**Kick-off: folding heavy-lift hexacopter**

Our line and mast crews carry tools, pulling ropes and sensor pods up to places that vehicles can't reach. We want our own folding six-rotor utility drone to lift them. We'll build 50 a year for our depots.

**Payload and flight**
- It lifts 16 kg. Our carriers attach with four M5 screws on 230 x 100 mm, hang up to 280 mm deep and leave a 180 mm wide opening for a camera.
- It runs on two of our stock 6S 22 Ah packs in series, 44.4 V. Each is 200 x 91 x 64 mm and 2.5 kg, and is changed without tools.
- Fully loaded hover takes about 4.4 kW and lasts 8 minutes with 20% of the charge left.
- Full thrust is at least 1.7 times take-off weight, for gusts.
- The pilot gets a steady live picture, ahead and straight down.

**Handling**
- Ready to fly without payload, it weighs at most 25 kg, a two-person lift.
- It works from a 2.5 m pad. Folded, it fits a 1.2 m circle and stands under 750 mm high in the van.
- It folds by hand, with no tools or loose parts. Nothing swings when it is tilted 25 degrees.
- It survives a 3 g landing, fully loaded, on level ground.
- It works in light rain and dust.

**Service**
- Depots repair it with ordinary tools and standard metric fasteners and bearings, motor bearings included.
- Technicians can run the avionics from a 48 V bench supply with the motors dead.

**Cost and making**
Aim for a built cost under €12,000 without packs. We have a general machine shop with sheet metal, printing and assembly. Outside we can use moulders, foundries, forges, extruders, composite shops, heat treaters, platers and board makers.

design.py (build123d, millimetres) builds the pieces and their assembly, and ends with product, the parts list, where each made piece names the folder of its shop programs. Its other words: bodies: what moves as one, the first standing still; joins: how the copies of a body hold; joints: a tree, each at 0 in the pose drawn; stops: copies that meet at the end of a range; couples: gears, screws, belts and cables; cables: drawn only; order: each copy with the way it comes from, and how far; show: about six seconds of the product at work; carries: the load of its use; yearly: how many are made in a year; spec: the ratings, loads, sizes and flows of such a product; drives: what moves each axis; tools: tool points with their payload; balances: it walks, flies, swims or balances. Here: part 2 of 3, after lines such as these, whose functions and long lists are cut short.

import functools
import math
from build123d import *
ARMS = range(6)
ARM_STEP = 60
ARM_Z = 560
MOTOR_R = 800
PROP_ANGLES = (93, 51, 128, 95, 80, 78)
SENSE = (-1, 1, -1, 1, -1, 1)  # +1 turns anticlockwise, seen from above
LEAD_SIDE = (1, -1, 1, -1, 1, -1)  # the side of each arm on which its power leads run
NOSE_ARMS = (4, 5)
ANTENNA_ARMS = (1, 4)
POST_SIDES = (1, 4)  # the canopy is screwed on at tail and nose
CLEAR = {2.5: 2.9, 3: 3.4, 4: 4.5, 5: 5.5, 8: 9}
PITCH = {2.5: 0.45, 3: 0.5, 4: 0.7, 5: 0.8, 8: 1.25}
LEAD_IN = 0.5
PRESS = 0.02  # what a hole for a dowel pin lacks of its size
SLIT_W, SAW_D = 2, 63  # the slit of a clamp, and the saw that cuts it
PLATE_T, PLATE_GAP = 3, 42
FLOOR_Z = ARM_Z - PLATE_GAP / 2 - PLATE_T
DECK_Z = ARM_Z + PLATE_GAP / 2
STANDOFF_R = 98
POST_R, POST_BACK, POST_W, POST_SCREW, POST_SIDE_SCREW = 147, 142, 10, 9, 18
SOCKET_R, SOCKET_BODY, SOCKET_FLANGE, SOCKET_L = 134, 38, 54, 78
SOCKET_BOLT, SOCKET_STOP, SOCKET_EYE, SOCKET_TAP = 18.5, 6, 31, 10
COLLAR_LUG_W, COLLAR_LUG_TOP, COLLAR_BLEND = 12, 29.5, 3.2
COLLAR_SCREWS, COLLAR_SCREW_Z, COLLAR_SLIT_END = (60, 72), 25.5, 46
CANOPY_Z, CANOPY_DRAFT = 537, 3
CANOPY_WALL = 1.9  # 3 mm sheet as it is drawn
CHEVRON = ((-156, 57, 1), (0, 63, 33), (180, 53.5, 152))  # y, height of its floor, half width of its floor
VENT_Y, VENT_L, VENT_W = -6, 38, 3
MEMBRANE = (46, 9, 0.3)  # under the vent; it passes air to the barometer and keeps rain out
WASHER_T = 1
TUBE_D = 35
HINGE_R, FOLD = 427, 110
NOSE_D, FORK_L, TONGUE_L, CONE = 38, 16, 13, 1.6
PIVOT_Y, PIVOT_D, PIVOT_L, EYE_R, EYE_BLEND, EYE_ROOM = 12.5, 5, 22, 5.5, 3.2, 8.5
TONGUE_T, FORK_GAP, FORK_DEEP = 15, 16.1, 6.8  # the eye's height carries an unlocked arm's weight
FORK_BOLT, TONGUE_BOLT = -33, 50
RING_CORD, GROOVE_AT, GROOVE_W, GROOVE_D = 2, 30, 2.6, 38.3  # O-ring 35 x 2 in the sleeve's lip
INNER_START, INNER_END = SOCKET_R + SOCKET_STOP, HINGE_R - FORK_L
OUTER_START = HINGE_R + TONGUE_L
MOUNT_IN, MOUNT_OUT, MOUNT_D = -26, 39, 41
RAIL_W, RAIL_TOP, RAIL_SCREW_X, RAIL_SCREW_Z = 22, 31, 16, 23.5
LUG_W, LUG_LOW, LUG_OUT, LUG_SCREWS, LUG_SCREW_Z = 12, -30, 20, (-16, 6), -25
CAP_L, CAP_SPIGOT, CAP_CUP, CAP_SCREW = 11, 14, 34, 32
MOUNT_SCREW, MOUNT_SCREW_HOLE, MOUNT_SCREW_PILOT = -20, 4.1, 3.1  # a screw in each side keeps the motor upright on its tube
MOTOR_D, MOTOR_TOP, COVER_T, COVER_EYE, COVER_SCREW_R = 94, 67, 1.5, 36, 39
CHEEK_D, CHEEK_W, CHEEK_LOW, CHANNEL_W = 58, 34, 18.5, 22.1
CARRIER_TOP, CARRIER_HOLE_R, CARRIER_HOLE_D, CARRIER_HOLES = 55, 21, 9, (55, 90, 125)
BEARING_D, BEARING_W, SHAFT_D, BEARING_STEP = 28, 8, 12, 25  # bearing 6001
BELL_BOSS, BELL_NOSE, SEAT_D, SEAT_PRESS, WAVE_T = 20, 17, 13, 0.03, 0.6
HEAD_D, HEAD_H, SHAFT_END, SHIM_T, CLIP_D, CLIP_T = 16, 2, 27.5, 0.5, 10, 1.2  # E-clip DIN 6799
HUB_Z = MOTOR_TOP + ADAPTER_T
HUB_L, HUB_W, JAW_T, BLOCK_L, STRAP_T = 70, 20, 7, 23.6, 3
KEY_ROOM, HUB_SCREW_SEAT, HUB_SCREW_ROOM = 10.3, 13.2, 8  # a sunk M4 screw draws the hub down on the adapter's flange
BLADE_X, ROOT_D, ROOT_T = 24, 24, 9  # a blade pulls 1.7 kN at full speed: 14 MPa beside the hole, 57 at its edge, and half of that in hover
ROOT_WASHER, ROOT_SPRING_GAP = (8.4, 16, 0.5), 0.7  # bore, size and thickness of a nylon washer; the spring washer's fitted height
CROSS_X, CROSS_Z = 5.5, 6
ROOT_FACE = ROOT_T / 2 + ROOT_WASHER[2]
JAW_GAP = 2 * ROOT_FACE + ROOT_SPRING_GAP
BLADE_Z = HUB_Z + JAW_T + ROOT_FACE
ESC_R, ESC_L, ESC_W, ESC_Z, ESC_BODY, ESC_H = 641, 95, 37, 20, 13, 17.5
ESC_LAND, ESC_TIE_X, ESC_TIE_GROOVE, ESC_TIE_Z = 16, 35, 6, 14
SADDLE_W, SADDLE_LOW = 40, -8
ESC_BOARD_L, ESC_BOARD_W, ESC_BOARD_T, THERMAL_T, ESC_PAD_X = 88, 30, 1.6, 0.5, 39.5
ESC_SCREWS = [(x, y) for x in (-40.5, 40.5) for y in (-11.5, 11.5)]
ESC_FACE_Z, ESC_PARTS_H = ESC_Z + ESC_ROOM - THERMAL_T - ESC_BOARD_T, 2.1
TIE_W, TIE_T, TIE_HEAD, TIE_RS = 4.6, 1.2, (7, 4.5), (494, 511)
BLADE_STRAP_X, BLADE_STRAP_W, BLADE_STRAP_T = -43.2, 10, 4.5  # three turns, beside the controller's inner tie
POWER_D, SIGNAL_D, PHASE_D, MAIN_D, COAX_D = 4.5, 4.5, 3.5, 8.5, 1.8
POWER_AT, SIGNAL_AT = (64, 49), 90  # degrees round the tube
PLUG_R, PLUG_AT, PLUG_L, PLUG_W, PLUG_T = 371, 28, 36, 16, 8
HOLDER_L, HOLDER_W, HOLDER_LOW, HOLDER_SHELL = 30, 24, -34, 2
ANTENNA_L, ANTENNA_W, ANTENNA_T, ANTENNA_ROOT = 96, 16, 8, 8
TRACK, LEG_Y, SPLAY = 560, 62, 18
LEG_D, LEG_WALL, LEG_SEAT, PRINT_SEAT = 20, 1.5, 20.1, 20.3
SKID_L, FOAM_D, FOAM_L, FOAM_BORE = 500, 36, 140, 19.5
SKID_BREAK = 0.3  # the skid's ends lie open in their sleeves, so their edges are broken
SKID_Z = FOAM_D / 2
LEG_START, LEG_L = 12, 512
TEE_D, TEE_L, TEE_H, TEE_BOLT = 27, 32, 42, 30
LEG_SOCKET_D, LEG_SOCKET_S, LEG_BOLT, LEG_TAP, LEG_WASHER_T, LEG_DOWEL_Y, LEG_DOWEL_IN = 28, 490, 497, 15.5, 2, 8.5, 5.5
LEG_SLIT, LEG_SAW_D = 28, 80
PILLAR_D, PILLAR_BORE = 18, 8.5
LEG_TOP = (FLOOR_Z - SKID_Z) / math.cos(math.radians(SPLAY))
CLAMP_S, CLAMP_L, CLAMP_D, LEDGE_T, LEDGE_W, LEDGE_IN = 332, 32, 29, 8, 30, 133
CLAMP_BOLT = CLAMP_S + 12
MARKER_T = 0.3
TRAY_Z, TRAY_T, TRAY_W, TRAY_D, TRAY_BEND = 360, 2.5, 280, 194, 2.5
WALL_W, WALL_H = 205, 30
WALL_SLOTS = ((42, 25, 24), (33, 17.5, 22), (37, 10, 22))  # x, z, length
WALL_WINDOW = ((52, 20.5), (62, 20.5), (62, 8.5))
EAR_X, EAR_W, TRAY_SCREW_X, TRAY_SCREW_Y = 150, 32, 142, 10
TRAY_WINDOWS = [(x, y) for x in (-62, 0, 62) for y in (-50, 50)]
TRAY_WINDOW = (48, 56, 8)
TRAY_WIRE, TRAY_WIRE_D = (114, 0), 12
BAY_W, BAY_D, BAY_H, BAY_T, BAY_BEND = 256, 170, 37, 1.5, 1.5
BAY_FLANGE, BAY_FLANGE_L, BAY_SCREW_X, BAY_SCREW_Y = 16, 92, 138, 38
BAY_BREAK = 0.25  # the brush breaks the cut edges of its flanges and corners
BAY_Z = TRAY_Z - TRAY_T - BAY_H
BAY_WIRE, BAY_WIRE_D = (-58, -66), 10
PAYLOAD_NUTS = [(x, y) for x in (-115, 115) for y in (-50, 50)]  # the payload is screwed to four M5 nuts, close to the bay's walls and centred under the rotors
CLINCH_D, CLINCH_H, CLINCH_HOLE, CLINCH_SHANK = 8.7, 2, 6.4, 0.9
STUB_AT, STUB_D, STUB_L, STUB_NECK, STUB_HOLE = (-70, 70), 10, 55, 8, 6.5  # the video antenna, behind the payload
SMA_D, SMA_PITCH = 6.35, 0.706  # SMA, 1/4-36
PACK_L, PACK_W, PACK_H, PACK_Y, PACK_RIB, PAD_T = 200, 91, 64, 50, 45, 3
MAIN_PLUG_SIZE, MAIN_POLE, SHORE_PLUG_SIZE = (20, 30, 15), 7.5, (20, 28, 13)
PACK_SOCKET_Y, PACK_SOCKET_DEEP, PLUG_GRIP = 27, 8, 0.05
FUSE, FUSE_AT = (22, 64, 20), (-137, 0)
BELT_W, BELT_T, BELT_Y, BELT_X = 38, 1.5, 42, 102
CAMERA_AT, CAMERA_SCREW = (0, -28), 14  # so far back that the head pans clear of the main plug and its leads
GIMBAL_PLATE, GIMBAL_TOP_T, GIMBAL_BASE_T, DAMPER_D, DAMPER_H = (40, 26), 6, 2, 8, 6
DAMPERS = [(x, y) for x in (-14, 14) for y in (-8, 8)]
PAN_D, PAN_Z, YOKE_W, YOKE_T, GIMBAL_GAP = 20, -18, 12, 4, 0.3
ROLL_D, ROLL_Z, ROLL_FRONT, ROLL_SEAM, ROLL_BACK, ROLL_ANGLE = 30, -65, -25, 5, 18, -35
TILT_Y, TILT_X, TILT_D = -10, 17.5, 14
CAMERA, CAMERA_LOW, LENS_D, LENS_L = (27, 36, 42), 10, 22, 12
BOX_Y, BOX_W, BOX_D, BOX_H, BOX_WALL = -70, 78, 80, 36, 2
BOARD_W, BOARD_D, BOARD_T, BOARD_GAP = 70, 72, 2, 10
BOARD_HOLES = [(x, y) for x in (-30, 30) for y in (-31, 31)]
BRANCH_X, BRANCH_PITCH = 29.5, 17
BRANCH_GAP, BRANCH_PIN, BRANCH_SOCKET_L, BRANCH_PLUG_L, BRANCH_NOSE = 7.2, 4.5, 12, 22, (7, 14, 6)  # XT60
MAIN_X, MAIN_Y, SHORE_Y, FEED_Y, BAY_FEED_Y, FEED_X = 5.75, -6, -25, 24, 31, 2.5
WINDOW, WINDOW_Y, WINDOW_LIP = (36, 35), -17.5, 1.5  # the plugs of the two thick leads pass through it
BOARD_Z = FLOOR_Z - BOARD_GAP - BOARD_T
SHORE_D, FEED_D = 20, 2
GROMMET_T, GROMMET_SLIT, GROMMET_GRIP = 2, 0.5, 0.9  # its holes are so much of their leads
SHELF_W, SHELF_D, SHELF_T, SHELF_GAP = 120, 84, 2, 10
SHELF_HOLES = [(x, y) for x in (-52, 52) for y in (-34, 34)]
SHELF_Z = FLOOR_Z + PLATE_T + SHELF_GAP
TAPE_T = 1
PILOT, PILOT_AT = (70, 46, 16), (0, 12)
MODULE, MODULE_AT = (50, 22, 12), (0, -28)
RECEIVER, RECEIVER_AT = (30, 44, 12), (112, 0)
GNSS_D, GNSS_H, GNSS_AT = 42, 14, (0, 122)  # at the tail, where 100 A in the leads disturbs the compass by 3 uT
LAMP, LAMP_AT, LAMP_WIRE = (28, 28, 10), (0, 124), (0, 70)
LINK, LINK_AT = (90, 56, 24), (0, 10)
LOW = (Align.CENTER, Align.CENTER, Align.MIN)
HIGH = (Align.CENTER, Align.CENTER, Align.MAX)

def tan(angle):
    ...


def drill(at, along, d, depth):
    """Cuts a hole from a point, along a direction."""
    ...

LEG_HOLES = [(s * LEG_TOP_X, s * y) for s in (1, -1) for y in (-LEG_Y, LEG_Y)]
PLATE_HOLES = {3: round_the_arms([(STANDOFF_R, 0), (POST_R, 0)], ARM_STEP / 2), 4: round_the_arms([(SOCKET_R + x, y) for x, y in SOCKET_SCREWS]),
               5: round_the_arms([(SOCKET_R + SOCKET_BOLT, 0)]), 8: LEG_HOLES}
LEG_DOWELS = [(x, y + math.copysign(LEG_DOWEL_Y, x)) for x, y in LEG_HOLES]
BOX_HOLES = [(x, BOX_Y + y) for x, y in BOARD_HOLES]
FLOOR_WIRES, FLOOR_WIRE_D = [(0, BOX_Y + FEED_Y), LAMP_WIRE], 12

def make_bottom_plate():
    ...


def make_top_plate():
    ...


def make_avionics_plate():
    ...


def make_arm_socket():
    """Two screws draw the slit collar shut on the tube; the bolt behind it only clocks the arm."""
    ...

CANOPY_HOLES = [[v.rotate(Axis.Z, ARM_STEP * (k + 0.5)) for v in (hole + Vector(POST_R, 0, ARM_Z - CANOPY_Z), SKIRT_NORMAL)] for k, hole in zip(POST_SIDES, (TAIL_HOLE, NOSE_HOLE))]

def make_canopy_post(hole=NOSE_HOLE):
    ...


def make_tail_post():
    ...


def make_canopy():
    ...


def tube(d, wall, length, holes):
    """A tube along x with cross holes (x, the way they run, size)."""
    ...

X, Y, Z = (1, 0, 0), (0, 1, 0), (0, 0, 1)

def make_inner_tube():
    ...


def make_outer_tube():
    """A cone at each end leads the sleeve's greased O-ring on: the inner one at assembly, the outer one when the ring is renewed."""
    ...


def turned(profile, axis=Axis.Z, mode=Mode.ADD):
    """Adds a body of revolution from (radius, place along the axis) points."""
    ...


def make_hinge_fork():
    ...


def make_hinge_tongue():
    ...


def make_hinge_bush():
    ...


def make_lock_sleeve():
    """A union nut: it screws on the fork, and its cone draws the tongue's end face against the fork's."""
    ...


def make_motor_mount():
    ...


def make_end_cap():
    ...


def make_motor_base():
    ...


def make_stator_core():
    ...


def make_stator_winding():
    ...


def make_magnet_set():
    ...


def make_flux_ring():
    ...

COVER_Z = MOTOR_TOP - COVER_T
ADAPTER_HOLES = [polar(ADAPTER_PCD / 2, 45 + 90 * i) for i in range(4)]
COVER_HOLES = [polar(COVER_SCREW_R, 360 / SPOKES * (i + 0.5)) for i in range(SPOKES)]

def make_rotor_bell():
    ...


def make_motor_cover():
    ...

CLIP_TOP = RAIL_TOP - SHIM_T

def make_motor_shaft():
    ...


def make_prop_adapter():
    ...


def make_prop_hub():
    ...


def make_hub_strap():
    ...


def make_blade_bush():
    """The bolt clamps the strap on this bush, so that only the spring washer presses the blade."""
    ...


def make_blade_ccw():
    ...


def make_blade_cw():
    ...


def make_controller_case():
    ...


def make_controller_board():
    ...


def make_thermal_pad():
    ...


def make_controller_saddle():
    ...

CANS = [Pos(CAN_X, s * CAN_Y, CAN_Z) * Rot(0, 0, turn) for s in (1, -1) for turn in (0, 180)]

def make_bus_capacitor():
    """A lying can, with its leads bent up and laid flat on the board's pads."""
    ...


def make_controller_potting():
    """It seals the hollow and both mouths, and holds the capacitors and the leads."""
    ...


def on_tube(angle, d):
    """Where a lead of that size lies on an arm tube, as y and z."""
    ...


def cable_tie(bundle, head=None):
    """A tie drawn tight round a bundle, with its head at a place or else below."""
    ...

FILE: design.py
def controller_bundle(top):
    """Tube, saddle and controller case, up to a height."""
    with BuildSketch() as bundle:
        Circle(TUBE_D / 2)
        Polygon((-SADDLE_W / 2, SADDLE_LOW), (SADDLE_W / 2, SADDLE_LOW), (SADDLE_W / 2, 12), (ESC_W / 2, top), (-ESC_W / 2, top), (-SADDLE_W / 2, 12), align=None)
    return bundle.sketch


def make_controller_tie():
    return cable_tie(controller_bundle(ESC_Z + ESC_TIE_Z), (ESC_W / 2 - 2, ESC_Z + ESC_TIE_Z + 0.5 + TIE_HEAD[1] / 2))


def make_blade_strap():
    """It holds the folded blades, and is drawn as it is wound round the arm for flight."""
    bundle = controller_bundle(ESC_Z + ESC_LAND)
    with BuildPart() as strap:
        with BuildSketch(Plane.YZ):
            loop = make_hull(bundle.edges(), mode=Mode.PRIVATE)
            offset(loop, BLADE_STRAP_T, mode=Mode.ADD)
            add(loop, mode=Mode.SUBTRACT)
        extrude(amount=BLADE_STRAP_W / 2, both=True)
    return strap.part


def make_lead_tie():
    with BuildSketch() as bundle:
        Circle(TUBE_D / 2)
        for angle, d in ((SIGNAL_AT, SIGNAL_D), *((a, POWER_D) for a in POWER_AT)):
            with Locations(on_tube(angle, d)):
                Circle(d / 2 + 0.4)
    return cable_tie(bundle.sketch)


def holder_shell():
    with BuildSketch() as shell:
        Circle(TUBE_D / 2 + HOLDER_SHELL)
        Rectangle(HOLDER_W, TUBE_D, align=(Align.CENTER, Align.MAX), mode=Mode.INTERSECT)
    return shell.sketch


def make_plug_tie(holder=False):
    with BuildSketch() as bundle:
        Circle(TUBE_D / 2)
        with Locations(on_tube(SIGNAL_AT, SIGNAL_D)):
            Circle(SIGNAL_D / 2 + 0.4)
        with PolarLocations((TUBE_D + PLUG_T) / 2, 1, PLUG_AT):
            RectangleRounded(PLUG_T, PLUG_W, 2)
        if holder:
            add(holder_shell())
    return cable_tie(bundle.sketch)


def make_antenna_holder():
    with BuildPart() as holder:
        with BuildSketch(Plane.YZ):
            add(holder_shell())
            Circle(TUBE_D / 2, mode=Mode.SUBTRACT)
        extrude(amount=HOLDER_L / 2, both=True)
        with BuildSketch(Plane.YZ.offset(-TIE_W)):
            with Locations((0, -14)):
                RectangleRounded(HOLDER_W, -HOLDER_LOW - 14, 1.5, align=(Align.CENTER, Align.MAX))
            Circle(TUBE_D / 2, mode=Mode.SUBTRACT)
        extrude(amount=-ANTENNA_T - 6)
        with BuildSketch(Plane.XY.offset(HOLDER_LOW)):
            with Locations((ANTENNA_X, 0)):
                SlotOverall(ANTENNA_W + 0.3, ANTENNA_T + 0.3, rotation=90)
        extrude(amount=ANTENNA_ROOT, mode=Mode.SUBTRACT)
        drill((ANTENNA_X, 0, HOLDER_LOW + ANTENNA_ROOT / 2), (-1, 0, 0), 4, 10)
    return holder.part


ANTENNA_X = -TIE_W - 3 - ANTENNA_T / 2


# ================================================================ Landing gear
LEG_TUBE_HOLES = tuple((s - LEG_START, Y, d) for s, d in ((TEE_BOLT, 3.1), (CLAMP_BOLT, 4.1), (LEG_BOLT, 4.1)))
SKID_HOLES = tuple((SKID_L / 2 + y, Z, 3.1) for y in (-LEG_Y, LEG_Y))
SEAT_N = Vector(tan(SPLAY), 0, 1).normalized()  # up, as a leg sees it


def make_leg():
    return tube(LEG_D, LEG_WALL, LEG_L, LEG_TUBE_HOLES)


def make_skid():
    with BuildPart() as skid:
        add(tube(LEG_D, LEG_WALL, SKID_L, SKID_HOLES))
        chamfer(skid.faces().filter_by(Axis.X).edges(), SKID_BREAK)
    return skid.part


def make_skid_sleeve():
    return tube(FOAM_D, (FOAM_D - FOAM_BORE) / 2, FOAM_L, ())


def make_leg_socket():
    """The cross bolt draws its slit mouth shut on the leg."""
    top = Vector(0, 0, LEG_TOP - LEG_SOCKET_S)
    with BuildPart() as socket:
        Cylinder(LEG_SOCKET_D / 2, top.Z + 10, align=LOW)
        split(bisect_by=Plane(top, z_dir=SEAT_N), keep=Keep.BOTTOM)
        drill((0, 0, 0), Z, LEG_SEAT, LEG_START + LEG_L - LEG_SOCKET_S)
        chamfer(socket.edges().group_by(Axis.Z)[0], LEAD_IN)
        drill(top, -SEAT_N, 8, LEG_TAP)
        drill(top + Vector(0, LEG_DOWEL_Y), -SEAT_N, 3 - PRESS, LEG_DOWEL_IN + 1)
        drill((0, -20, LEG_BOLT - LEG_SOCKET_S), Y, 4.1, 40)
        drill((0, -SLIT_W / 2, LEG_SLIT - LEG_SAW_D / 2), Y, LEG_SAW_D, SLIT_W)
    return socket.part


def make_leg_pillar():
    """Stands between the plates over a leg, so that both of them take its bending."""
    with BuildPart() as pillar:
        Cylinder(PILLAR_D / 2, PLATE_GAP, align=LOW)
        Hole(PILLAR_BORE / 2)
    return pillar.part


def make_skid_tee():
    with BuildPart() as tee:
        Cylinder(TEE_D / 2, TEE_L, rotation=(90, 0, 0))
        Cylinder(TEE_D / 2 - 0.3, TEE_H, align=LOW)
        Cylinder(4.5, TEE_D + 1, rotation=(0, 90, 0))
        with Locations((0, 0, TEE_BOLT)):
            Cylinder(4.5, TEE_D + 1, rotation=(90, 0, 0))
        drill((0, -TEE_L, 0), Y, PRINT_SEAT, 2 * TEE_L)
        drill((0, 0, LEG_START), Z, PRINT_SEAT, TEE_H)
        chamfer([e for e in tee.edges().filter_by(GeomType.CIRCLE) if abs(e.radius - PRINT_SEAT / 2) < 1e-3 and e.arc_center.Z != LEG_START], 0.8)
        drill((-20, 0, 0), X, CLEAR[3], 40)
        drill((0, -20, TEE_BOLT), Y, CLEAR[3], 40)
    return tee.part


LEDGE_Z = TRAY_Z - TRAY_T
LEDGE_X = TRACK / 2 - (LEDGE_Z - SKID_Z) * tan(SPLAY)  # where a leg passes the tray's underside


def make_tray_clamp():
    leg = Plane((TRACK / 2 - LEDGE_X, 0, SKID_Z - LEDGE_Z), x_dir=(1, 0, tan(SPLAY)), z_dir=(-tan(SPLAY), 0, 1))
    with BuildPart() as clamp:
        with BuildSketch(leg.offset(CLAMP_S)):
            Circle(CLAMP_D / 2 - 0.3)
        extrude(amount=CLAMP_L)
        with BuildSketch() as ledge:
            with Locations(((LEDGE_IN - LEDGE_X) / 2, 0)):
                RectangleRounded(LEDGE_X - LEDGE_IN, LEDGE_W, 4)
        extrude(amount=-LEDGE_T)
        with Locations(leg.offset(CLAMP_BOLT)):
            Cylinder(5.5, CLAMP_D, rotation=(90, 0, 0))
        drill(leg.offset(CLAMP_S - 5).origin, leg.z_dir, PRINT_SEAT, CLAMP_L + 15)
        chamfer([e for e in clamp.edges().filter_by(GeomType.CIRCLE) if abs(e.radius - PRINT_SEAT / 2) < 1e-3], 0.8)
        drill(leg.offset(CLAMP_BOLT).origin - Vector(0, 20), Y, CLEAR[4], 40)
        for s in (1, -1):
            drill((TRAY_SCREW_X - LEDGE_X, s * TRAY_SCREW_Y, 0), (0, 0, -1), CLEAR[4], LEDGE_T)
    return clamp.part


# ================================================================ Tray and bay
TRAY_HOLES = [(s * x, t * y) for s in (1, -1) for t in (-1, 1) for x, y in ((TRAY_SCREW_X, LEG_Y - TRAY_SCREW_Y), (TRAY_SCREW_X, LEG_Y + TRAY_SCREW_Y), (BAY_SCREW_X, BAY_SCREW_Y))]


def tray_floor():
    with BuildSketch() as floor:
        Rectangle(TRAY_W, TRAY_D)
        Rectangle(2 * EAR_X, 2 * LEG_Y + EAR_W)
        fillet(floor.vertices(), 4)
        with Locations(*TRAY_WINDOWS):
            RectangleRounded(*TRAY_WINDOW, mode=Mode.SUBTRACT)
        with Locations(*[(s * BELT_X, t * BELT_Y) for s in (1, -1) for t in (1, -1)]):
            RectangleRounded(6, BELT_W + 4, 1.5, mode=Mode.SUBTRACT)
        with Locations(*TRAY_HOLES):
            Circle(CLEAR[4] / 2, mode=Mode.SUBTRACT)
        with Locations(TRAY_WIRE):
            Circle(TRAY_WIRE_D / 2, mode=Mode.SUBTRACT)
    return floor.sketch


def tray_wall():
    """A wall of the tray above its bend, with heights from the tray's floor."""
    with BuildSketch() as wall:
        with Locations((0, TRAY_BEND)):
            Rectangle(WALL_W, WALL_H - TRAY_BEND, align=(Align.CENTER, Align.MIN))
        fillet(wall.vertices().group_by(Axis.Y)[-1], 4)
        for s in (1, -1):
            for x, z, length in WALL_SLOTS:
                with Locations((s * x, z)):
                    SlotOverall(length, 3, mode=Mode.SUBTRACT)
            with BuildSketch(mode=Mode.SUBTRACT) as window:
                Polygon(*[(s * x, z) for x, z in WALL_WINDOW][::-s], align=None)
                fillet(window.vertices(), 1)
    return wall.sketch


def bend_zone(plane, centre, radius, thickness, quadrant, length, edge_break=0):
    """Adds a quarter bend about a centre in a plane."""
    with BuildSketch(plane, mode=Mode.PRIVATE) as arc:
        with Locations(centre):
            Circle(radius + thickness)
            Circle(radius, mode=Mode.SUBTRACT)
            Rectangle(10, 10, align=[Align.MIN if q > 0 else Align.MAX for q in quadrant], mode=Mode.INTERSECT)
    with BuildPart(mode=Mode.PRIVATE) as zone:
        extrude(arc.sketch, length / 2, both=True)
        if edge_break:
            chamfer(zone.edges().filter_by(GeomType.CIRCLE), edge_break)
    add(zone.part)


def make_battery_tray():
    with BuildPart() as tray:
        extrude(tray_floor(), -TRAY_T)
        for s in (1, -1):
            bend_zone(Plane.YZ, (s * TRAY_D / 2, TRAY_BEND), TRAY_BEND, TRAY_T, (s, -1), WALL_W)
            with BuildSketch(Plane.XZ.offset(s * (TRAY_D / 2 + TRAY_BEND + TRAY_T / 2))):
                add(tray_wall())
            extrude(amount=TRAY_T / 2, both=True)
    return tray.part


BAY_OUT = BAY_BEND + BAY_T
CAMERA_HOLES = [(CAMERA_AT[0] + s * CAMERA_SCREW, CAMERA_AT[1]) for s in (1, -1)]
BAY_HOLES = ((CLEAR[3], CAMERA_HOLES), (BAY_WIRE_D, [BAY_WIRE]), (STUB_HOLE, [STUB_AT]), (CLINCH_HOLE, PAYLOAD_NUTS))


def make_equipment_bay():
    floor_w, floor_d, rise = BAY_W - 2 * BAY_OUT, BAY_D - 2 * BAY_OUT, BAY_H - 2 * BAY_OUT
    with BuildPart() as flange:
        Box(BAY_FLANGE, BAY_FLANGE_L, BAY_T, align=(Align.MIN, Align.CENTER, Align.MAX))
        chamfer(flange.edges().filter_by_position(Axis.X, BAY_BREAK, BAY_FLANGE), BAY_BREAK)
    with BuildPart() as bay:
        with BuildSketch():
            Rectangle(floor_w, floor_d)
            for d, spots in BAY_HOLES:
                with Locations(*spots):
                    Circle(d / 2, mode=Mode.SUBTRACT)
        extrude(amount=BAY_T)
        for s in (1, -1):
            bend_zone(Plane.YZ, (s * floor_d / 2, BAY_OUT), BAY_BEND, BAY_T, (s, -1), floor_w, BAY_BREAK)
            bend_zone(Plane.XZ, (s * floor_w / 2, BAY_OUT), BAY_BEND, BAY_T, (s, -1), floor_d, BAY_BREAK)
            bend_zone(Plane.XZ, (s * (BAY_W / 2 + BAY_BEND), BAY_H - BAY_OUT), BAY_BEND, BAY_T, (-s, 1), BAY_FLANGE_L, BAY_BREAK)
            with BuildSketch(Plane.XY.offset(BAY_OUT)) as walls:
                with Locations((0, s * (BAY_D - BAY_T) / 2)):
                    Rectangle(floor_w, BAY_T)
                with Locations((s * (BAY_W - BAY_T) / 2, 0)):
                    Rectangle(BAY_T, floor_d)
                chamfer(walls.vertices(), BAY_BREAK)
            extrude(amount=rise)
            with Locations(Location((s * (BAY_W / 2 + BAY_BEND), 0, BAY_H), 90 - 90 * s)):
                add(flange.part)
            with Locations(*[(s * BAY_SCREW_X, t * BAY_SCREW_Y) for t in (1, -1)]):
                Hole(CLEAR[4] / 2, 100)
    return bay.part


def make_pack_pad():
    with BuildPart() as pad:
        with BuildSketch():
            RectangleRounded(PACK_L - 10, PACK_W - 7, 6)
        extrude(amount=PAD_T)
    return pad.part


# ================================================================ Distribution board
BRANCH_PADS = [(s * BRANCH_X, row * BRANCH_PITCH) for s in (1, -1) for row in (-1, 0, 1)]


def make_distribution_board():
    with BuildPart() as board:
        with BuildSketch():
            RectangleRounded(BOARD_W, BOARD_D, 3)
            with Locations(*BOARD_HOLES):
                Circle(3.2 / 2, mode=Mode.SUBTRACT)
            with Locations(*BRANCH_PADS), GridLocations(0, BRANCH_GAP, 1, 2):
                Circle(BRANCH_PIN / 2, mode=Mode.SUBTRACT)
        extrude(amount=BOARD_T)
    return board.part


def window(margin):
    with BuildSketch() as outline:
        with Locations((0, WINDOW_Y)):
            RectangleRounded(WINDOW[0] + 2 * margin, WINDOW[1] + 2 * margin, 3 + margin)
    return outline.sketch


def make_lead_grommet():
    """It is slit to go round the leads, and springs into the groove of the box's window."""
    with BuildPart() as grommet:
        with BuildSketch():
            add(window(WINDOW_LIP - 0.3))
            for d, at, turn in ((MAIN_D, (MAIN_X, MAIN_Y), 0), (MAIN_D, (-MAIN_X, MAIN_Y), 180), (SHORE_D, (0, SHORE_Y), 0)):
                with Locations(Location(at, turn)):
                    Circle(GROMMET_GRIP * d / 2, mode=Mode.SUBTRACT)
                    Rectangle(WINDOW[0], GROMMET_SLIT, align=(Align.MIN, Align.CENTER), mode=Mode.SUBTRACT)
        extrude(amount=GROMMET_T)
    return grommet.part


def make_board_box():
    boss_top = BOX_H - BOARD_GAP - BOARD_T
    with BuildPart() as box:
        with BuildSketch():
            RectangleRounded(BOX_W, BOX_D, 6)
        extrude(amount=BOX_H - 0.3)
        chamfer(box.edges().group_by(Axis.Z)[0], 2)
        with BuildSketch(Plane.XY.offset(BOX_WALL)):
            RectangleRounded(BOX_W - 2 * BOX_WALL, BOX_D - 2 * BOX_WALL, 4)
        extrude(amount=BOX_H, mode=Mode.SUBTRACT)
        with BuildSketch(Plane.XY.offset(BOX_WALL)):
            with Locations(*[(x * 1.06, y * 1.06) for x, y in BOARD_HOLES]):
                RectangleRounded(11.5, 11.5, 3.5)
        extrude(amount=boss_top - BOX_WALL)
        for x, y in BOARD_HOLES:
            drill((x, y, 0), Z, CLEAR[3], boss_top)
        extrude(window(2 * WINDOW_LIP), BOX_WALL + GROMMET_T + WINDOW_LIP)
        extrude(window(0), BOX_H, mode=Mode.SUBTRACT)
        extrude(Pos(0, 0, BOX_WALL) * window(WINDOW_LIP), GROMMET_T, mode=Mode.SUBTRACT)
        with BuildSketch():  # the openings for the plugs also drain the box
            with Locations((BRANCH_X, 0), (-BRANCH_X, 0)):
                RectangleRounded(PLUG_T + 2, 2 * BRANCH_PITCH + PLUG_W + 2, 2)
            with Locations((0, BAY_FEED_Y)):
                SlotOverall(12, 7)
        extrude(amount=BOX_WALL, mode=Mode.SUBTRACT)
    return box.part


# ================================================================ Bought parts
def make_screw(kind, d, length):
    head, high = {"cap": {3: (5.5, 3), 4: (7, 4), 5: (8.5, 5), 8: (13, 8)}, "button": {2.5: (4.7, 1.4), 3: (5.7, 1.65), 4: (7.6, 2.2), 5: (9.5, 2.75)},
                  "sunk": {3: (6.72, 0)}, "pan": {2.9: (5.5, 2.4), 3.9: (7.4, 3.2)}}[kind][d]
    crown = {"cap": ((head / 2, 0), (head / 2, 0.9 * high), (0.45 * head, high)), "sunk": ((head / 2, 0),), "pan": ((head / 2, 0), (head / 2, 0.55 * high), (0.33 * head, high)),
             "button": ((head / 2, 0), (head / 2, 0.15 * high), (0.42 * head, 0.55 * high), (0.25 * head, high))}[kind]
    with BuildPart() as screw:
        turned(((0, -length), (d / 2, -length), (d / 2, (d - head) / 2 if kind == "sunk" else 0), *crown, (0, high)))
        with BuildSketch(Plane.XY.offset(high)):
            RegularPolygon(0.4 * d, 6)
        extrude(amount=-0.45 * d, mode=Mode.SUBTRACT)
    return screw.part


def make_lock_nut(d):
    flats, body, high = {3: (5.5, 2.4, 4), 4: (7, 3.2, 5), 5: (8, 4.7, 6.2)}[d]
    with BuildPart() as nut:
        with BuildSketch():
            RegularPolygon(flats / 2, 6, major_radius=False)
        extrude(amount=body)
        Cylinder(0.46 * flats, high, align=LOW)
        Hole(d / 2)
    return nut.part


def make_ring(bore, d, length):
    """Washers, spacers, inserts, bearing rings and sleeves."""
    with BuildPart() as ring:
        Cylinder(d / 2, length, align=LOW)
        if bore:
            Hole(bore / 2)
    return ring.part


def make_clinch_nut():
    with BuildPart() as nut:
        Cylinder(CLINCH_D / 2, CLINCH_H, align=LOW)
        Cylinder(CLINCH_HOLE / 2, CLINCH_SHANK, align=HIGH)
        Hole(5 / 2)
    return nut.part


def make_grommet(hole, sheet):
    r = hole / 2
    with BuildPart() as grommet:
        turned(((r - 2, -1.5), (r, -1.5), (r + 0.8, 0), (r, 0), (r, sheet), (r + 0.8, sheet), (r, sheet + 1.5), (r - 2, sheet + 1.5)))
    return grommet.part


def make_e_clip():
    with BuildPart() as clip:
        with BuildSketch():
            Circle(10)
            Circle(CLIP_D / 2, mode=Mode.SUBTRACT)
            Rectangle(10, 8.4, align=(Align.MIN, Align.CENTER), mode=Mode.SUBTRACT)
        extrude(amount=CLIP_T)
    return clip.part


def make_o_ring():
    with BuildPart() as ring:
        Torus((TUBE_D + RING_CORD) / 2, RING_CORD / 2)
    return ring.part


def make_unit(size, sockets=()):
    """A boxed electronic unit on its adhesive pad, with sockets (x, y, width along x, width along y) sunk in its sides."""
    with BuildPart() as unit:
        Box(size[0] - 4, size[1] - 4, TAPE_T, align=LOW)
        with BuildSketch(Plane.XY.offset(TAPE_T)):
            RectangleRounded(*size[:2], 3)
        extrude(amount=size[2])
        chamfer(unit.edges().group_by(Axis.Z)[-1], 1)
        for x, y, w, d in sockets:
            with Locations((x, y, TAPE_T + size[2] / 2)):
                Box(w, d, 6, mode=Mode.SUBTRACT)
    return unit.part


def end_sockets(size):
    return [(s * size[0] / 2, 0, 4, size[1] - 10) for s in (1, -1)]


def side_sockets(size):
    return [(0, s * size[1] / 2, size[0] - 10, 4) for s in (1, -1)]


def make_satellite_receiver():
    with BuildPart() as puck:
        Cylinder(GNSS_D / 2, GNSS_H, align=LOW)
        fillet(puck.edges().group_by(Axis.Z)[-1], 4)
    return puck.part


PACK_SOCKET = Pos(PACK_SOCKET_DEEP - PACK_L / 2, -PACK_SOCKET_Y, 0) * Rot(90, 180, 0)


def make_battery_pack():
    with BuildPart() as pack:
        Box(PACK_L, PACK_W, PACK_H)
        fillet(pack.edges(), 6)
        with BuildSketch():
            with GridLocations(PACK_RIB, PACK_W, 4, 2):
                Ellipse(PACK_RIB / 4, 3)
        extrude(amount=PACK_H, both=True, mode=Mode.SUBTRACT)
        with Locations(PACK_SOCKET):
            add(make_plug(*[size - PLUG_GRIP for size in MAIN_PLUG_SIZE]), mode=Mode.SUBTRACT)
    return pack.part


def make_pack_strap():
    low, high = -TRAY_T, PAD_T + PACK_H
    with BuildPart() as strap:
        with BuildSketch(Plane.XZ):
            with Locations((0, (low + high) / 2)):
                RectangleRounded(PACK_L + 2 * BELT_T, high - low + 2 * BELT_T, 2.5)
                RectangleRounded(PACK_L, high - low, 1, mode=Mode.SUBTRACT)
        extrude(amount=BELT_W / 2, both=True)
    return strap.part


def make_plug(length, width, thick):
    """One half of a keyed power plug, along x from its mating face."""
    with BuildPart() as plug:
        with BuildSketch(Plane.YZ):
            RectangleRounded(width, thick, thick / 4)
        extrude(amount=length)
        chamfer(plug.edges().group_by(Axis.X)[-1], thick / 8)
    return plug.part


def make_branch_socket():
    with BuildPart() as socket:
        add(make_plug(BRANCH_SOCKET_L, PLUG_W, PLUG_T))
        add(make_plug(BRANCH_NOSE[0] + 1, *[size - PLUG_GRIP for size in BRANCH_NOSE[1:]]), mode=Mode.SUBTRACT)
    return socket.part


def make_branch_plug():
    with BuildPart() as plug:
        add(make_plug(BRANCH_PLUG_L, PLUG_W, PLUG_T))
        add(make_plug(*BRANCH_NOSE), rotation=(0, 0, 180))
    return plug.part


def make_plug_boot():
    length, width, thick = SHORE_PLUG_SIZE
    with BuildPart() as boot:
        with BuildSketch(Plane.YZ.offset(4)):
            RectangleRounded(width + 3, SHORE_D + 2.5, 6)
        extrude(amount=length)
        turned(((0, length), (SHORE_D / 2 + 1, length), (SHORE_D / 2 + 1, 2 * length), (0, 2 * length)), Axis.X)
        drill((length, 0, 0), X, SHORE_D, length)
        add(make_plug(length, width, thick), mode=Mode.SUBTRACT)
    return boot.part


def make_antenna():
    with BuildPart() as antenna:
        with BuildSketch():
            SlotOverall(ANTENNA_W, ANTENNA_T, rotation=90)
        extrude(amount=-ANTENNA_L - ANTENNA_ROOT)
        fillet(antenna.edges().group_by(Axis.Z)[0], 1.5)
    return antenna.part


def make_vent_membrane():
    with BuildPart() as membrane:
        with BuildSketch():
            SlotOverall(*MEMBRANE[:2])
        extrude(amount=-MEMBRANE[2])
    return membrane.part


def make_video_antenna():
    with BuildPart() as antenna:
        Cylinder(STUB_D / 2, STUB_L, align=HIGH)
        fillet(antenna.edges().group_by(Axis.Z)[0], 3)
        Cylinder(SMA_D / 2, STUB_NECK, align=LOW)
    return antenna.part


def make_antenna_nut():
    with BuildPart() as nut:
        with BuildSketch():
            RegularPolygon(4, 6, major_radius=False)
            Circle(SMA_D / 2, mode=Mode.SUBTRACT)
        extrude(amount=2)
    return nut.part


def make_camera_mount():
    with BuildPart() as mount:
        with BuildSketch():
            RectangleRounded(*GIMBAL_PLATE, 6)
            with Locations((CAMERA_SCREW, 0), (-CAMERA_SCREW, 0)):
                Circle(3 / 2, mode=Mode.SUBTRACT)
        extrude(amount=-GIMBAL_TOP_T)
    return mount.part


def make_camera_damper():
    r = DAMPER_D / 2
    with BuildPart() as damper:
        turned(((0, 0), (r - 1.5, 0), (r, -2), (r, 2 - DAMPER_H), (r - 1.5, -DAMPER_H), (0, -DAMPER_H)))
    return damper.part

def make_camera_base():
    """The sprung plate with the pan motor's stator."""
    top = -GIMBAL_TOP_T - DAMPER_H
    with BuildPart() as base:
        with BuildSketch(Plane.XY.offset(top)):
            RectangleRounded(*GIMBAL_PLATE, 6)
        extrude(amount=-GIMBAL_BASE_T)
        with Locations((0, 0, top)):
            Cylinder(PAN_D / 2, top - PAN_Z, align=HIGH)
    return base.part


def make_camera_yoke():
    """It pans, and holds the roll motor's stator."""
    top = PAN_Z - GIMBAL_GAP
    with BuildPart() as yoke:
        with Locations((0, 0, top)):
            Cylinder(PAN_D / 2, YOKE_T, align=HIGH)
            Box(YOKE_W, ROLL_BACK, YOKE_T, align=(Align.CENTER, Align.MIN, Align.MAX))
        with Locations((0, ROLL_BACK, top)):
            Box(YOKE_W, YOKE_T, top - ROLL_Z, align=(Align.CENTER, Align.MAX, Align.MAX))
        with Locations(Plane((0, ROLL_SEAM + GIMBAL_GAP, ROLL_Z), z_dir=Y)):
            Cylinder(ROLL_D / 2, ROLL_BACK - ROLL_SEAM - GIMBAL_GAP, align=LOW)
    return yoke.part


def make_camera_arm():
    """It rolls, and holds the tilt motor's stator."""
    with BuildPart() as arm:
        with BuildSketch(Plane.XZ.offset(-ROLL_SEAM)):
            Circle(ROLL_D / 2)
        extrude(amount=ROLL_SEAM - ROLL_FRONT)
        fillet(arm.edges().group_by(Axis.Y)[0], 4)
        with BuildSketch(Plane.YZ):
            with Locations((TILT_Y, 0)):
                Circle(TILT_D / 2)
        extrude(amount=TILT_X - GIMBAL_GAP)
    return arm.part


def make_camera_head():
    with BuildPart() as head:
        with Locations((CAMERA[0] / 2, 0, -CAMERA_LOW)):
            Box(*CAMERA)
        fillet(head.edges(), 4)
        with Locations((CAMERA[0] / 2, 0, -CAMERA_LOW - CAMERA[2] / 2)):
            Cylinder(LENS_D / 2, LENS_L, align=HIGH)
    return head.part


# ================================================================ Places
def facing(at, way):
    """The place of a screw, nut or pin at a point, with its z that way."""
    return Plane(at, z_dir=way).location


def bolt_pair(at, way, grip):
    """The places of a bolt and its nut, across a grip centred on a point; the head lies that way."""
    return facing(Vector(at) + Vector(way) * grip / 2, way), facing(Vector(at) - Vector(way) * grip / 2, -Vector(way))


ARM = [Rot(0, 0, ARM_STEP * k) * Pos(0, 0, ARM_Z) for k in ARMS]
SIDE = [Rot(0, 0, ARM_STEP * (k + 0.5)) * Pos(0, 0, ARM_Z) for k in ARMS]
HINGE = [a * Pos(HINGE_R, 0, 0) for a in ARM]
ESC = [a * Pos(ESC_R, 0, 0) for a in ARM]
MOTOR = [a * Pos(MOTOR_R, 0, 0) for a in ARM]
ROTOR = [m * Rot(0, 0, PROP_ANGLES[k] - ARM_STEP * k) for k, m in enumerate(MOTOR)]
ROOT = [[r * Rot(0, 0, turn) * Pos(BLADE_X, 0, BLADE_Z) for turn in (0, 180)] for r in ROTOR]
HANDED = [Rot(0, 0, 0 if s > 0 else 180) for s in LEAD_SIDE]
PLUG = [ARM[k] * Pos(PLUG_R, 0, 0) * Rot(LEAD_SIDE[k] * (PLUG_AT - 90), 0, 0) * Pos(0, 0, (TUBE_D + PLUG_T) / 2) for k in ARMS]
GEAR = [Rot(0, 0, turn) * Pos(TRACK / 2, 0, SKID_Z) * Rot(0, -SPLAY, 0) for turn in (0, 180)]
LEGS = [(side, y) for side in (0, 1) for y in (-LEG_Y, LEG_Y)]
LEG = [GEAR[side] * Pos(0, y, 0) for side, y in LEGS]
LEDGE = [Rot(0, 0, 180 * side) * Pos(0, y, LEDGE_Z) for side, y in LEGS]
OUTWARD = [(0, math.copysign(1, y), 0) for _, y in LEGS]
FRONT_LEGS = (0, 3)
BAY_BOLTS = [(s * BAY_SCREW_X, t * BAY_SCREW_Y) for s in (1, -1) for t in (1, -1)]
PACK = [Pos(0, s * PACK_Y, TRAY_Z + PAD_T + PACK_H / 2) * Rot(turn, 0, 0) for s, turn in ((-1, 0), (1, 180))]  # the rear pack lies the other way up
MAIN_PLUG = Pos(22, -126, 322) * Rot(0, 0, 10) * Rot(0, -100, 0)
SHORE_PLUG = Pos(-63, -125, 64) * Rot(0, -62, 0)
PHASE_PLUG_SIZE = (15, 18, 7)
PHASE_PLUG = [m * Pos(-72, 0, 28.5) for m in MOTOR]
BRANCHES = [(BRANCH_X * s, BRANCH_PITCH * row) for s, row in ((1, 0), (1, 1), (-1, 1), (-1, 0), (-1, -1), (1, -1))]
BRANCH = [Pos(x, BOX_Y + y, BOARD_Z - BRANCH_SOCKET_L) * Rot(0, 90, 0) for x, y in BRANCHES]
VENT_SLOPE = (CHEVRON[1][1] - CHEVRON[0][1]) / (CHEVRON[1][0] - CHEVRON[0][0])
VENT = Pos(0, VENT_Y, CANOPY_Z + CHEVRON[1][1] - CANOPY_WALL + VENT_Y * VENT_SLOPE) * Rot(math.degrees(math.atan(VENT_SLOPE)), 0, 0)
GIMBAL = Pos(*CAMERA_AT, BAY_Z)
ROLL = GIMBAL * Pos(0, 0, ROLL_Z) * Rot(0, ROLL_ANGLE, 0)
TILT = ROLL * Pos(TILT_X, TILT_Y, 0)
UP, DOWN = Vector(Z), -Vector(Z)
PLATE_FACES = ((DECK_Z + PLATE_T, UP), (FLOOR_Z, DOWN))

if __name__ == "__main__":
    socket, inner_tube, outer_tube = make_arm_socket(), make_inner_tube(), make_outer_tube()
    fork, tongue, bush, sleeve, o_ring = make_hinge_fork(), make_hinge_tongue(), make_hinge_bush(), make_lock_sleeve(), make_o_ring()
    mount, cap, base, core, winding = make_motor_mount(), make_end_cap(), make_motor_base(), make_stator_core(), make_stator_winding()
    magnets, flux_ring, bell, cover, shaft, clip = make_magnet_set(), make_flux_ring(), make_rotor_bell(), make_motor_cover(), make_motor_shaft(), make_e_clip()
    adapter, hub, strap, blade_ccw, blade_cw = make_prop_adapter(), make_prop_hub(), make_hub_strap(), make_blade_ccw(), make_blade_cw()
    blade_bush, pillar, can, potting, damper = make_blade_bush(), make_leg_pillar(), make_bus_capacitor(), make_controller_potting(), make_camera_damper()
    branch_socket, branch_plug, clinch_nut = make_branch_socket(), make_branch_plug(), make_clinch_nut()
    case, esc_board, saddle, holder, antenna = make_controller_case(), make_controller_board(), make_controller_saddle(), make_antenna_holder(), make_antenna()
    esc_tie, lead_tie, plug_tie, antenna_tie = make_controller_tie(), make_lead_tie(), make_plug_tie(), make_plug_tie(holder=True)
    blade_strap = make_blade_strap()
    leg, skid, foam, leg_socket, tee, clamp = make_leg(), make_skid(), make_skid_sleeve(), make_leg_socket(), make_skid_tee(), make_tray_clamp()
    thermal_pad, pad, pack, belt = make_thermal_pad(), make_pack_pad(), make_battery_pack(), make_pack_strap()
    arm_plug, main_plug, phase_plug = make_plug(PLUG_L / 2, PLUG_W, PLUG_T), make_plug(*MAIN_PLUG_SIZE), make_plug(*PHASE_PLUG_SIZE)
    screw, nut, ring = functools.cache(make_screw), functools.cache(make_lock_nut), functools.cache(make_ring)
    hinge_bolts = [bolt_pair((x, 0, 0), (0, -1, 0), TUBE_D) for x in (FORK_BOLT, TONGUE_BOLT)]
    lug_bolts = [bolt_pair((x, 0, LUG_SCREW_Z), (0, -1, 0), LUG_W) for x in LUG_SCREWS]
    cross_bolts = [bolt_pair((s * CROSS_X, 0, HUB_Z + CROSS_Z), (0, -1, 0), HUB_W) for s in (1, -1)]
    arm_bolt = bolt_pair((SOCKET_R + SOCKET_BOLT, 0, 0), Z, PLATE_GAP + 2 * PLATE_T)
    gear_bolts = [[p * q for q in pair] for p, out in zip(LEG, OUTWARD)
                  for pair in (bolt_pair((0, 0, 0), X, TEE_D + 1), bolt_pair((0, 0, TEE_BOLT), out, TEE_D + 1))]
    leg_bolts = [[p * q for q in bolt_pair((0, 0, LEG_BOLT), out, LEG_SOCKET_D)] for p, out in zip(LEG, OUTWARD)]
    collar_bolts = [bolt_pair((SOCKET_R + x, 0, COLLAR_SCREW_Z), (0, -1, 0), COLLAR_LUG_W) for x in COLLAR_SCREWS]
    tray_bolts = [[p * Pos(TRAY_SCREW_X, y, 0) for y in (-TRAY_SCREW_Y, TRAY_SCREW_Y)] for p in LEDGE]
    clamp_bolts = [[p * q for q in bolt_pair((0, 0, CLAMP_BOLT), out, CLAMP_D)] for p, out in zip(LEG, OUTWARD)]
    bearings = [m * Pos(0, 0, z) for m in MOTOR for z in (RAIL_TOP, CARRIER_TOP - BEARING_W)]
    assembly = Compound(children=[
        Pos(0, 0, FLOOR_Z) * make_bottom_plate(),  # Bottom plate-1
        Pos(0, 0, DECK_Z) * make_top_plate(),  # Top plate-1
        Pos(0, 0, CANOPY_Z) * make_canopy(),  # Canopy-1
        VENT * make_vent_membrane(),  # Vent membrane-1
        *[Pos(x, y, FLOOR_Z) * make_grommet(FLOOR_WIRE_D, PLATE_T) for x, y in FLOOR_WIRES],  # Floor grommet
        *[a * Pos(SOCKET_R, 0, 0) * socket for a in ARM],  # Arm socket
        *[a * p * screw("cap", 3, 20) for a in ARM for p, _ in collar_bolts],  # Collar bolt
        *[a * p * nut(3) for a in ARM for _, p in collar_bolts],  # Collar nut
        SIDE[POST_SIDES[0]] * Pos(POST_R, 0, 0) * make_tail_post(),  # Tail post-1
        SIDE[POST_SIDES[1]] * Pos(POST_R, 0, 0) * make_canopy_post(),  # Canopy post-1
        *[SIDE[k] * Pos(r, 0, -PLATE_GAP / 2) * ring(3, 7, PLATE_GAP) for k in ARMS for r in (STANDOFF_R, POST_R) if r == STANDOFF_R or k not in POST_SIDES],  # Standoff
        *[facing((x, y, z), way) * screw("button", 4, 10) for z, way in PLATE_FACES for x, y in PLATE_HOLES[4]],  # Socket screw
        *[facing((x, y, z), way) * screw("button", 3, 8) for z, way in PLATE_FACES for x, y in PLATE_HOLES[3]],  # Post screw
        *[facing(at + normal * CANOPY_WALL + UP * CANOPY_Z, normal) * ring(3.2, 7, WASHER_T) for at, normal in CANOPY_HOLES],  # Canopy washer
        *[facing(at + normal * (CANOPY_WALL + WASHER_T) + UP * CANOPY_Z, normal) * screw("button", 3, 8) for at, normal in CANOPY_HOLES],  # Canopy screw
        *[a * arm_bolt[0] * screw("button", 5, 55) for a in ARM],  # Arm bolt
        *[a * arm_bolt[1] * nut(5) for a in ARM],  # Arm nut
        Pos(0, BOX_Y, BOARD_Z + BOARD_T) * Rot(0, 180, 0) * make_distribution_board(),  # Distribution board-1
        *[p * Rot(0, 0, 180) * branch_socket for p in BRANCH],  # Branch socket
        *[p * branch_plug for p in BRANCH],  # Branch plug
        Pos(0, BOX_Y, FLOOR_Z - BOX_H) * make_board_box(),  # Board box-1
        Pos(0, BOX_Y, FLOOR_Z - BOX_H + BOX_WALL) * make_lead_grommet(),  # Lead grommet-1
        *[Pos(x, y, FLOOR_Z - BOARD_GAP) * ring(3, 6, BOARD_GAP) for x, y in BOX_HOLES],  # Board spacer
        *[Pos(x, y, FLOOR_Z + PLATE_T) * screw("button", 3, 8) for x, y in BOX_HOLES],  # Board spacer screw
        *[facing((x, y, FLOOR_Z - BOX_H), DOWN) * screw("button", 3, 30) for x, y in BOX_HOLES],  # Box screw
        Pos(0, 0, SHELF_Z) * make_avionics_plate(),  # Avionics plate-1
        *[Pos(x, y, SHELF_Z - SHELF_GAP) * ring(3, 6, SHELF_GAP) for x, y in SHELF_HOLES],  # Avionics spacer
        *[facing((x, y, FLOOR_Z), DOWN) * screw("button", 3, 8) for x, y in SHELF_HOLES],  # Spacer screw
        *[Pos(x, y, SHELF_Z + SHELF_T) * screw("button", 3, 6) for x, y in SHELF_HOLES],  # Avionics screw
        Pos(*PILOT_AT, SHELF_Z + SHELF_T) * make_unit(PILOT, end_sockets(PILOT) + side_sockets(PILOT)),  # Flight controller-1
        Pos(*MODULE_AT, SHELF_Z + SHELF_T) * make_unit(MODULE, end_sockets(MODULE)),  # Power module-1
        Pos(*RECEIVER_AT, DECK_Z + PLATE_T) * make_unit(RECEIVER, end_sockets(RECEIVER)),  # Radio receiver-1
        Pos(*GNSS_AT, DECK_Z + PLATE_T) * make_satellite_receiver(),  # Satellite receiver-1
        Pos(*LAMP_AT, FLOOR_Z) * Rot(180, 0, 0) * make_unit(LAMP),  # Status lamp-1
        *[a * Pos(INNER_START, 0, 0) * inner_tube for a in ARM],  # Inner tube
        *[a * Pos(OUTER_START, 0, 0) * outer_tube for a in ARM],  # Outer tube
        *[h * fork for h in HINGE],  # Hinge fork
        *[h * tongue for h in HINGE],  # Hinge tongue
        *[h * facing((0, PIVOT_Y, s * TONGUE_T / 2), UP * s) * bush for h in HINGE for s in (1, -1)],  # Hinge bush
        *[h * Pos(0, PIVOT_Y, -PIVOT_L / 2) * ring(0, PIVOT_D, PIVOT_L) for h in HINGE],  # Hinge pin
        *[h * facing((GROOVE_AT + GROOVE_W / 2 - FORK_L, 0, 0), X) * o_ring for h in HINGE],  # Sleeve O-ring
        *[h * facing((-FORK_L, 0, 0), X) * sleeve for h in HINGE],  # Lock sleeve
        *[h * p * screw("button", 4, 40) for h in HINGE for p, _ in hinge_bolts],  # Hinge bolt
        *[h * p * nut(4) for h in HINGE for _, p in hinge_bolts],  # Hinge nut
        *[e * saddle for k, e in enumerate(ESC) if k not in NOSE_ARMS],  # Controller saddle
        *[ESC[k] * saddle for k in NOSE_ARMS],  # Nose saddle
        *[e * Pos(0, 0, ESC_Z) * case for e in ESC],  # Controller case
        *[e * Pos(0, 0, ESC_FACE_Z + ESC_BOARD_T) * thermal_pad for e in ESC],  # Thermal pad
        *[e * Pos(0, 0, ESC_FACE_Z + ESC_BOARD_T) * Rot(180, 0, 0) * esc_board for e in ESC],  # Controller board
        *[e * p * can for e in ESC for p in CANS],  # Bus capacitor
        *[e * facing((x, y, ESC_FACE_Z), DOWN) * screw("button", 2.5, 6) for e in ESC for x, y in ESC_SCREWS],  # Controller screw
        *[e * potting for e in ESC],  # Controller potting
        *[e * Pos(s * ESC_TIE_X, 0, 0) * esc_tie for e in ESC for s in (1, -1)],  # Controller tie
        *[e * Pos(BLADE_STRAP_X, 0, 0) * blade_strap for e in ESC],  # Blade strap
        *[ARM[k] * Pos(r, 0, 0) * HANDED[k] * lead_tie for k in ARMS for r in TIE_RS],  # Lead tie
        *[ARM[k] * Pos(PLUG_R, 0, 0) * HANDED[k] * plug_tie for k in ARMS if k not in ANTENNA_ARMS],  # Plug tie
        *[ARM[k] * Pos(PLUG_R, 0, 0) * HANDED[k] * antenna_tie for k in ANTENNA_ARMS],  # Antenna tie
        *[p * arm_plug for p in PLUG],  # Arm plug
        *[p * Rot(0, 0, 180) * arm_plug for p in PLUG],  # Arm plug socket
        *[ARM[k] * Pos(PLUG_R, 0, 0) * holder for k in ANTENNA_ARMS],  # Antenna holder
        *[ARM[k] * Pos(PLUG_R + ANTENNA_X, 0, HOLDER_LOW + ANTENNA_ROOT) * antenna for k in ANTENNA_ARMS],  # Antenna
        *[p * phase_plug for p in PHASE_PLUG],  # Phase plug
        *[p * Rot(0, 0, 180) * phase_plug for p in PHASE_PLUG],  # Phase plug socket
        *[m * mount for m in MOTOR],  # Motor mount
        *[m * p * screw("cap", 4, 20) for m in MOTOR for p, _ in lug_bolts],  # Mount bolt
        *[m * p * nut(4) for m in MOTOR for _, p in lug_bolts],  # Mount nut
        *[m * facing((MOUNT_SCREW, s * MOUNT_D / 2, 0), (0, s, 0)) * screw("pan", 3.9, 9.5) for m in MOTOR for s in (1, -1)],  # Mount screw
        *[m * Pos(MOUNT_OUT, 0, 0) * cap for m in MOTOR],  # End cap
        *[m * facing((CAP_SCREW, s * MOUNT_D / 2, 0), (0, s, 0)) * screw("pan", 2.9, 13) for m in MOTOR for s in (1, -1)],  # Cap screw
        *[m * base for m in MOTOR],  # Motor base
        *[m * facing((t * RAIL_SCREW_X, s * CHEEK_W / 2, RAIL_SCREW_Z), (0, s, 0)) * screw("button", 4, 16) for m in MOTOR for s in (1, -1) for t in (1, -1)],  # Motor screw
        *[m * core for m in MOTOR],  # Stator core
        *[m * winding for m in MOTOR],  # Stator winding
        *[p * ring(17.6, BEARING_D, BEARING_W) for p in bearings],  # Bearing outer ring
        *[p * ring(SHAFT_D, 17.1, BEARING_W) for p in bearings],  # Bearing inner ring
        *[r * shaft for r in ROTOR],  # Motor shaft
        *[r * Pos(0, 0, CARRIER_TOP) * ring(12.2, BELL_NOSE, WAVE_T) for r in ROTOR],  # Wave washer
        *[r * Pos(0, 0, CLIP_TOP) * ring(12.1, BELL_NOSE, SHIM_T) for r in ROTOR],  # Shaft shim
        *[m * Pos(0, 0, CLIP_TOP - CLIP_T) * clip for m in MOTOR],  # Shaft clip
        *[r * bell for r in ROTOR],  # Rotor bell
        *[r * flux_ring for r in ROTOR],  # Flux ring
        *[r * magnets for r in ROTOR],  # Magnet set
        *[r * Pos(0, 0, COVER_Z) * cover for r in ROTOR],  # Motor cover
        *[r * Pos(x, y, MOTOR_TOP) * screw("button", 2.5, 5) for r in ROTOR for x, y in COVER_HOLES],  # Cover screw
        *[r * Pos(0, 0, MOTOR_TOP) * adapter for r in ROTOR],  # Prop adapter
        *[r * Pos(x, y, HUB_Z) * screw("sunk", 3, 10) for r in ROTOR for x, y in ADAPTER_HOLES],  # Adapter screw
        *[r * Pos(0, 0, HUB_Z) * hub for r in ROTOR],  # Prop hub
        *[r * Pos(0, 0, HUB_Z + HUB_SCREW_SEAT) * screw("cap", 4, 12) for r in ROTOR],  # Hub screw
        *[r * p * screw("cap", 3, 25) for r in ROTOR for p, _ in cross_bolts],  # Hub bolt
        *[r * p * nut(3) for r in ROTOR for _, p in cross_bolts],  # Hub nut
        *[r * Pos(0, 0, HUB_Z + JAW_T + JAW_GAP) * strap for r in ROTOR],  # Hub strap
        *[p * Pos(0, 0, -ROOT_FACE) * blade_bush for pair in ROOT for p in pair],  # Blade bush
        *[p * Pos(0, 0, z) * ring(*ROOT_WASHER) for pair in ROOT for p in pair for z in (-ROOT_FACE, ROOT_T / 2)],  # Blade washer
        *[p * Pos(0, 0, ROOT_FACE) * ring(*ROOT_WASHER[:2], ROOT_SPRING_GAP) for pair in ROOT for p in pair],  # Blade spring
        *[p * Pos(0, 0, JAW_GAP - ROOT_FACE + STRAP_T) * screw("button", 5, 20) for pair in ROOT for p in pair],  # Blade bolt
        *[p * blade_cw for k in ARMS if SENSE[k] < 0 for p in ROOT[k]],  # Blade CW
        *[p * blade_ccw for k in ARMS if SENSE[k] > 0 for p in ROOT[k]],  # Blade CCW
        *[p * Pos(0, 0, LEG_SOCKET_S) * leg_socket for p in LEG],  # Leg socket
        *[Pos(x, y, FLOOR_Z + PLATE_T) * pillar for x, y in LEG_HOLES],  # Leg pillar
        *[Pos(x, y, DECK_Z + PLATE_T) * ring(8.4, 24, LEG_WASHER_T) for x, y in LEG_HOLES],  # Leg washer
        *[Pos(x, y, DECK_Z + PLATE_T + LEG_WASHER_T) * screw("cap", 8, 60) for x, y in LEG_HOLES],  # Leg screw
        *[Pos(x, y, FLOOR_Z - LEG_DOWEL_IN) * ring(0, 3, 8) for x, y in LEG_DOWELS],  # Leg dowel
        *[p * Pos(0, 0, LEG_START) * Rot(0, -90, 0) * leg for p in LEG],  # Leg
        *[LEG[i] * Pos(0, 0, TEE_H + 1) * ring(LEG_D + 0.05, LEG_D + 2 * MARKER_T, CLAMP_S - TEE_H - 2) for i in FRONT_LEGS],  # Leg marker
        *[p * tee for p in LEG],  # Skid tee
        *[g * Pos(0, -SKID_L / 2, 0) * Rot(0, 90, 0) * Rot(0, 0, 90) * skid for g in GEAR],  # Skid
        *[g * Pos(0, y, 0) * Rot(0, 0, 90) * foam for g in GEAR for y in (-SKID_L / 2, SKID_L / 2 - FOAM_L)],  # Skid sleeve
        *[p * screw("cap", 3, 35) for p, _ in gear_bolts],  # Gear bolt
        *[p * nut(3) for _, p in gear_bolts],  # Gear nut
        *[p * screw("cap", 4, 35) for p, _ in leg_bolts],  # Leg bolt
        *[p * nut(4) for _, p in leg_bolts],  # Leg nut
        *[p * Pos(LEDGE_X, 0, 0) * clamp for p in LEDGE],  # Tray clamp
        *[p * screw("cap", 4, 35) for p, _ in clamp_bolts],  # Clamp bolt
        *[p * nut(4) for _, p in clamp_bolts],  # Clamp nut
        Pos(0, 0, TRAY_Z) * make_battery_tray(),  # Battery tray-1
        *[p * facing((0, 0, -LEDGE_T), DOWN) * screw("button", 4, 20) for pair in tray_bolts for p in pair],  # Tray screw
        *[p * Pos(0, 0, TRAY_T) * nut(4) for pair in tray_bolts for p in pair],  # Tray nut
        Pos(*TRAY_WIRE, LEDGE_Z) * make_grommet(TRAY_WIRE_D, TRAY_T),  # Tray grommet-1
        Pos(0, 0, BAY_Z) * make_equipment_bay(),  # Equipment bay-1
        Pos(*BAY_WIRE, BAY_Z) * make_grommet(BAY_WIRE_D, BAY_T),  # Bay grommet-1
        *[Pos(x, y, TRAY_Z) * screw("button", 4, 10) for x, y in BAY_BOLTS],  # Bay screw
        *[facing((x, y, LEDGE_Z - BAY_T), DOWN) * nut(4) for x, y in BAY_BOLTS],  # Bay nut
        Pos(*LINK_AT, BAY_Z + BAY_T) * make_unit(LINK, end_sockets(LINK)),  # Video link-1
        Pos(*STUB_AT, BAY_Z) * make_video_antenna(),  # Video antenna-1
        Pos(*STUB_AT, BAY_Z + BAY_T) * make_antenna_nut(),  # Antenna nut-1
        *[Pos(x, y, BAY_Z + BAY_T) * clinch_nut for x, y in PAYLOAD_NUTS],  # Payload nut
        GIMBAL * make_camera_mount(),  # Camera mount-1
        *[GIMBAL * Pos(x, y, -GIMBAL_TOP_T) * damper for x, y in DAMPERS],  # Camera damper
        GIMBAL * make_camera_base(),  # Camera base-1
        GIMBAL * make_camera_yoke(),  # Camera yoke-1
        ROLL * make_camera_arm(),  # Camera arm-1
        TILT * make_camera_head(),  # Camera head-1
        *[Pos(x, y, BAY_Z + BAY_T) * screw("button", 3, 6) for x, y in CAMERA_HOLES],  # Camera screw
        *[Pos(0, s * PACK_Y, TRAY_Z) * pad for s in (-1, 1)],  # Pack pad
        *[p * pack for p in PACK],  # Battery pack
        *[p * PACK_SOCKET * main_plug for p in PACK],  # Pack plug
        Pos(*FUSE_AT, TRAY_Z) * make_unit(FUSE),  # Main fuse-1
        *[Pos(0, s * BELT_Y, TRAY_Z) * belt for s in (-1, 1)],  # Pack strap
        MAIN_PLUG * main_plug,  # Main plug-1
        MAIN_PLUG * Rot(0, 0, 180) * main_plug,  # Main plug socket-1
        SHORE_PLUG * make_plug(*SHORE_PLUG_SIZE),  # Ground supply socket-1
        SHORE_PLUG * make_plug_boot(),  # Ground supply boot-1
    ])


# ================================================================ Product
def ids(name, k=0, n=1):
    """The names of the n copies of a piece that belong to arm or leg k."""
    return [f"{name}-{k * n + i + 1}" for i in range(n)]


def one(name, k=0):
    return f"{name}-{k + 1}"


def point(place, at=(0, 0, 0)):
    return [round(v, 3) for v in (place * Pos(*at)).position]


def way(place, direction):
    return [round(v, 5) for v in ((place * Pos(*direction)).position - place.position).normalized()]


def saddle_of(k):
    return one("Nose saddle", NOSE_ARMS.index(k)) if k in NOSE_ARMS else one("Controller saddle", k)


def plug_tie_of(k):
    return one("Antenna tie", ANTENNA_ARMS.index(k)) if k in ANTENNA_ARMS else one("Plug tie", [i for i in ARMS if i not in ANTENNA_ARMS].index(k))


def blades_of(k):
    return ids("Blade CCW" if SENSE[k] > 0 else "Blade CW", k // 2, 2)


def copies(k, **counts):
    return [c for name, n in counts.items() for c in ids(name.replace("_", " "), k, n)]


def made(folder, material, finish, **more):
    return {"folder": folder, "material": material, "finish": finish, **more}


def bought(name, material, finish, grams, **more):
    return {"bought": name, "material": material, "finish": finish, "grams": grams, **more}


def tapped(d, start, end):
    return {"male": False, "d": d, "pitch": PITCH[d], "from": list(start), "to": list(end)}


AL, AL_SHEET, LAMINATE = "aluminium 6061-T6", "aluminium 5052-H32", "phenolic laminate"
ANODISED, CARBON, BLACK, YELLOW = "#1b1c1e anodised aluminium", "#2b2d30 anodised aluminium", "#17181a plastic", "#f0b429 plastic"
MARKER = "#d3d62b plastic"
MOTOR_NAME = "frameless outer-rotor motor 8120, 36 slots, 42 poles, 140 rpm/V, 50 V 60 A"
GIMBAL_NAME, MAIN_PLUG_NAME = "gimbal camera on rubber dampers, with a brushless servo motor on each of its three axes, 12 V 5 W", "anti-spark plug pair, 10 mm pins, 200 A, 400 A peak"
TIE = bought("cable tie 4.6 x 300", "PA6", BLACK, 1.5, flexible=True)
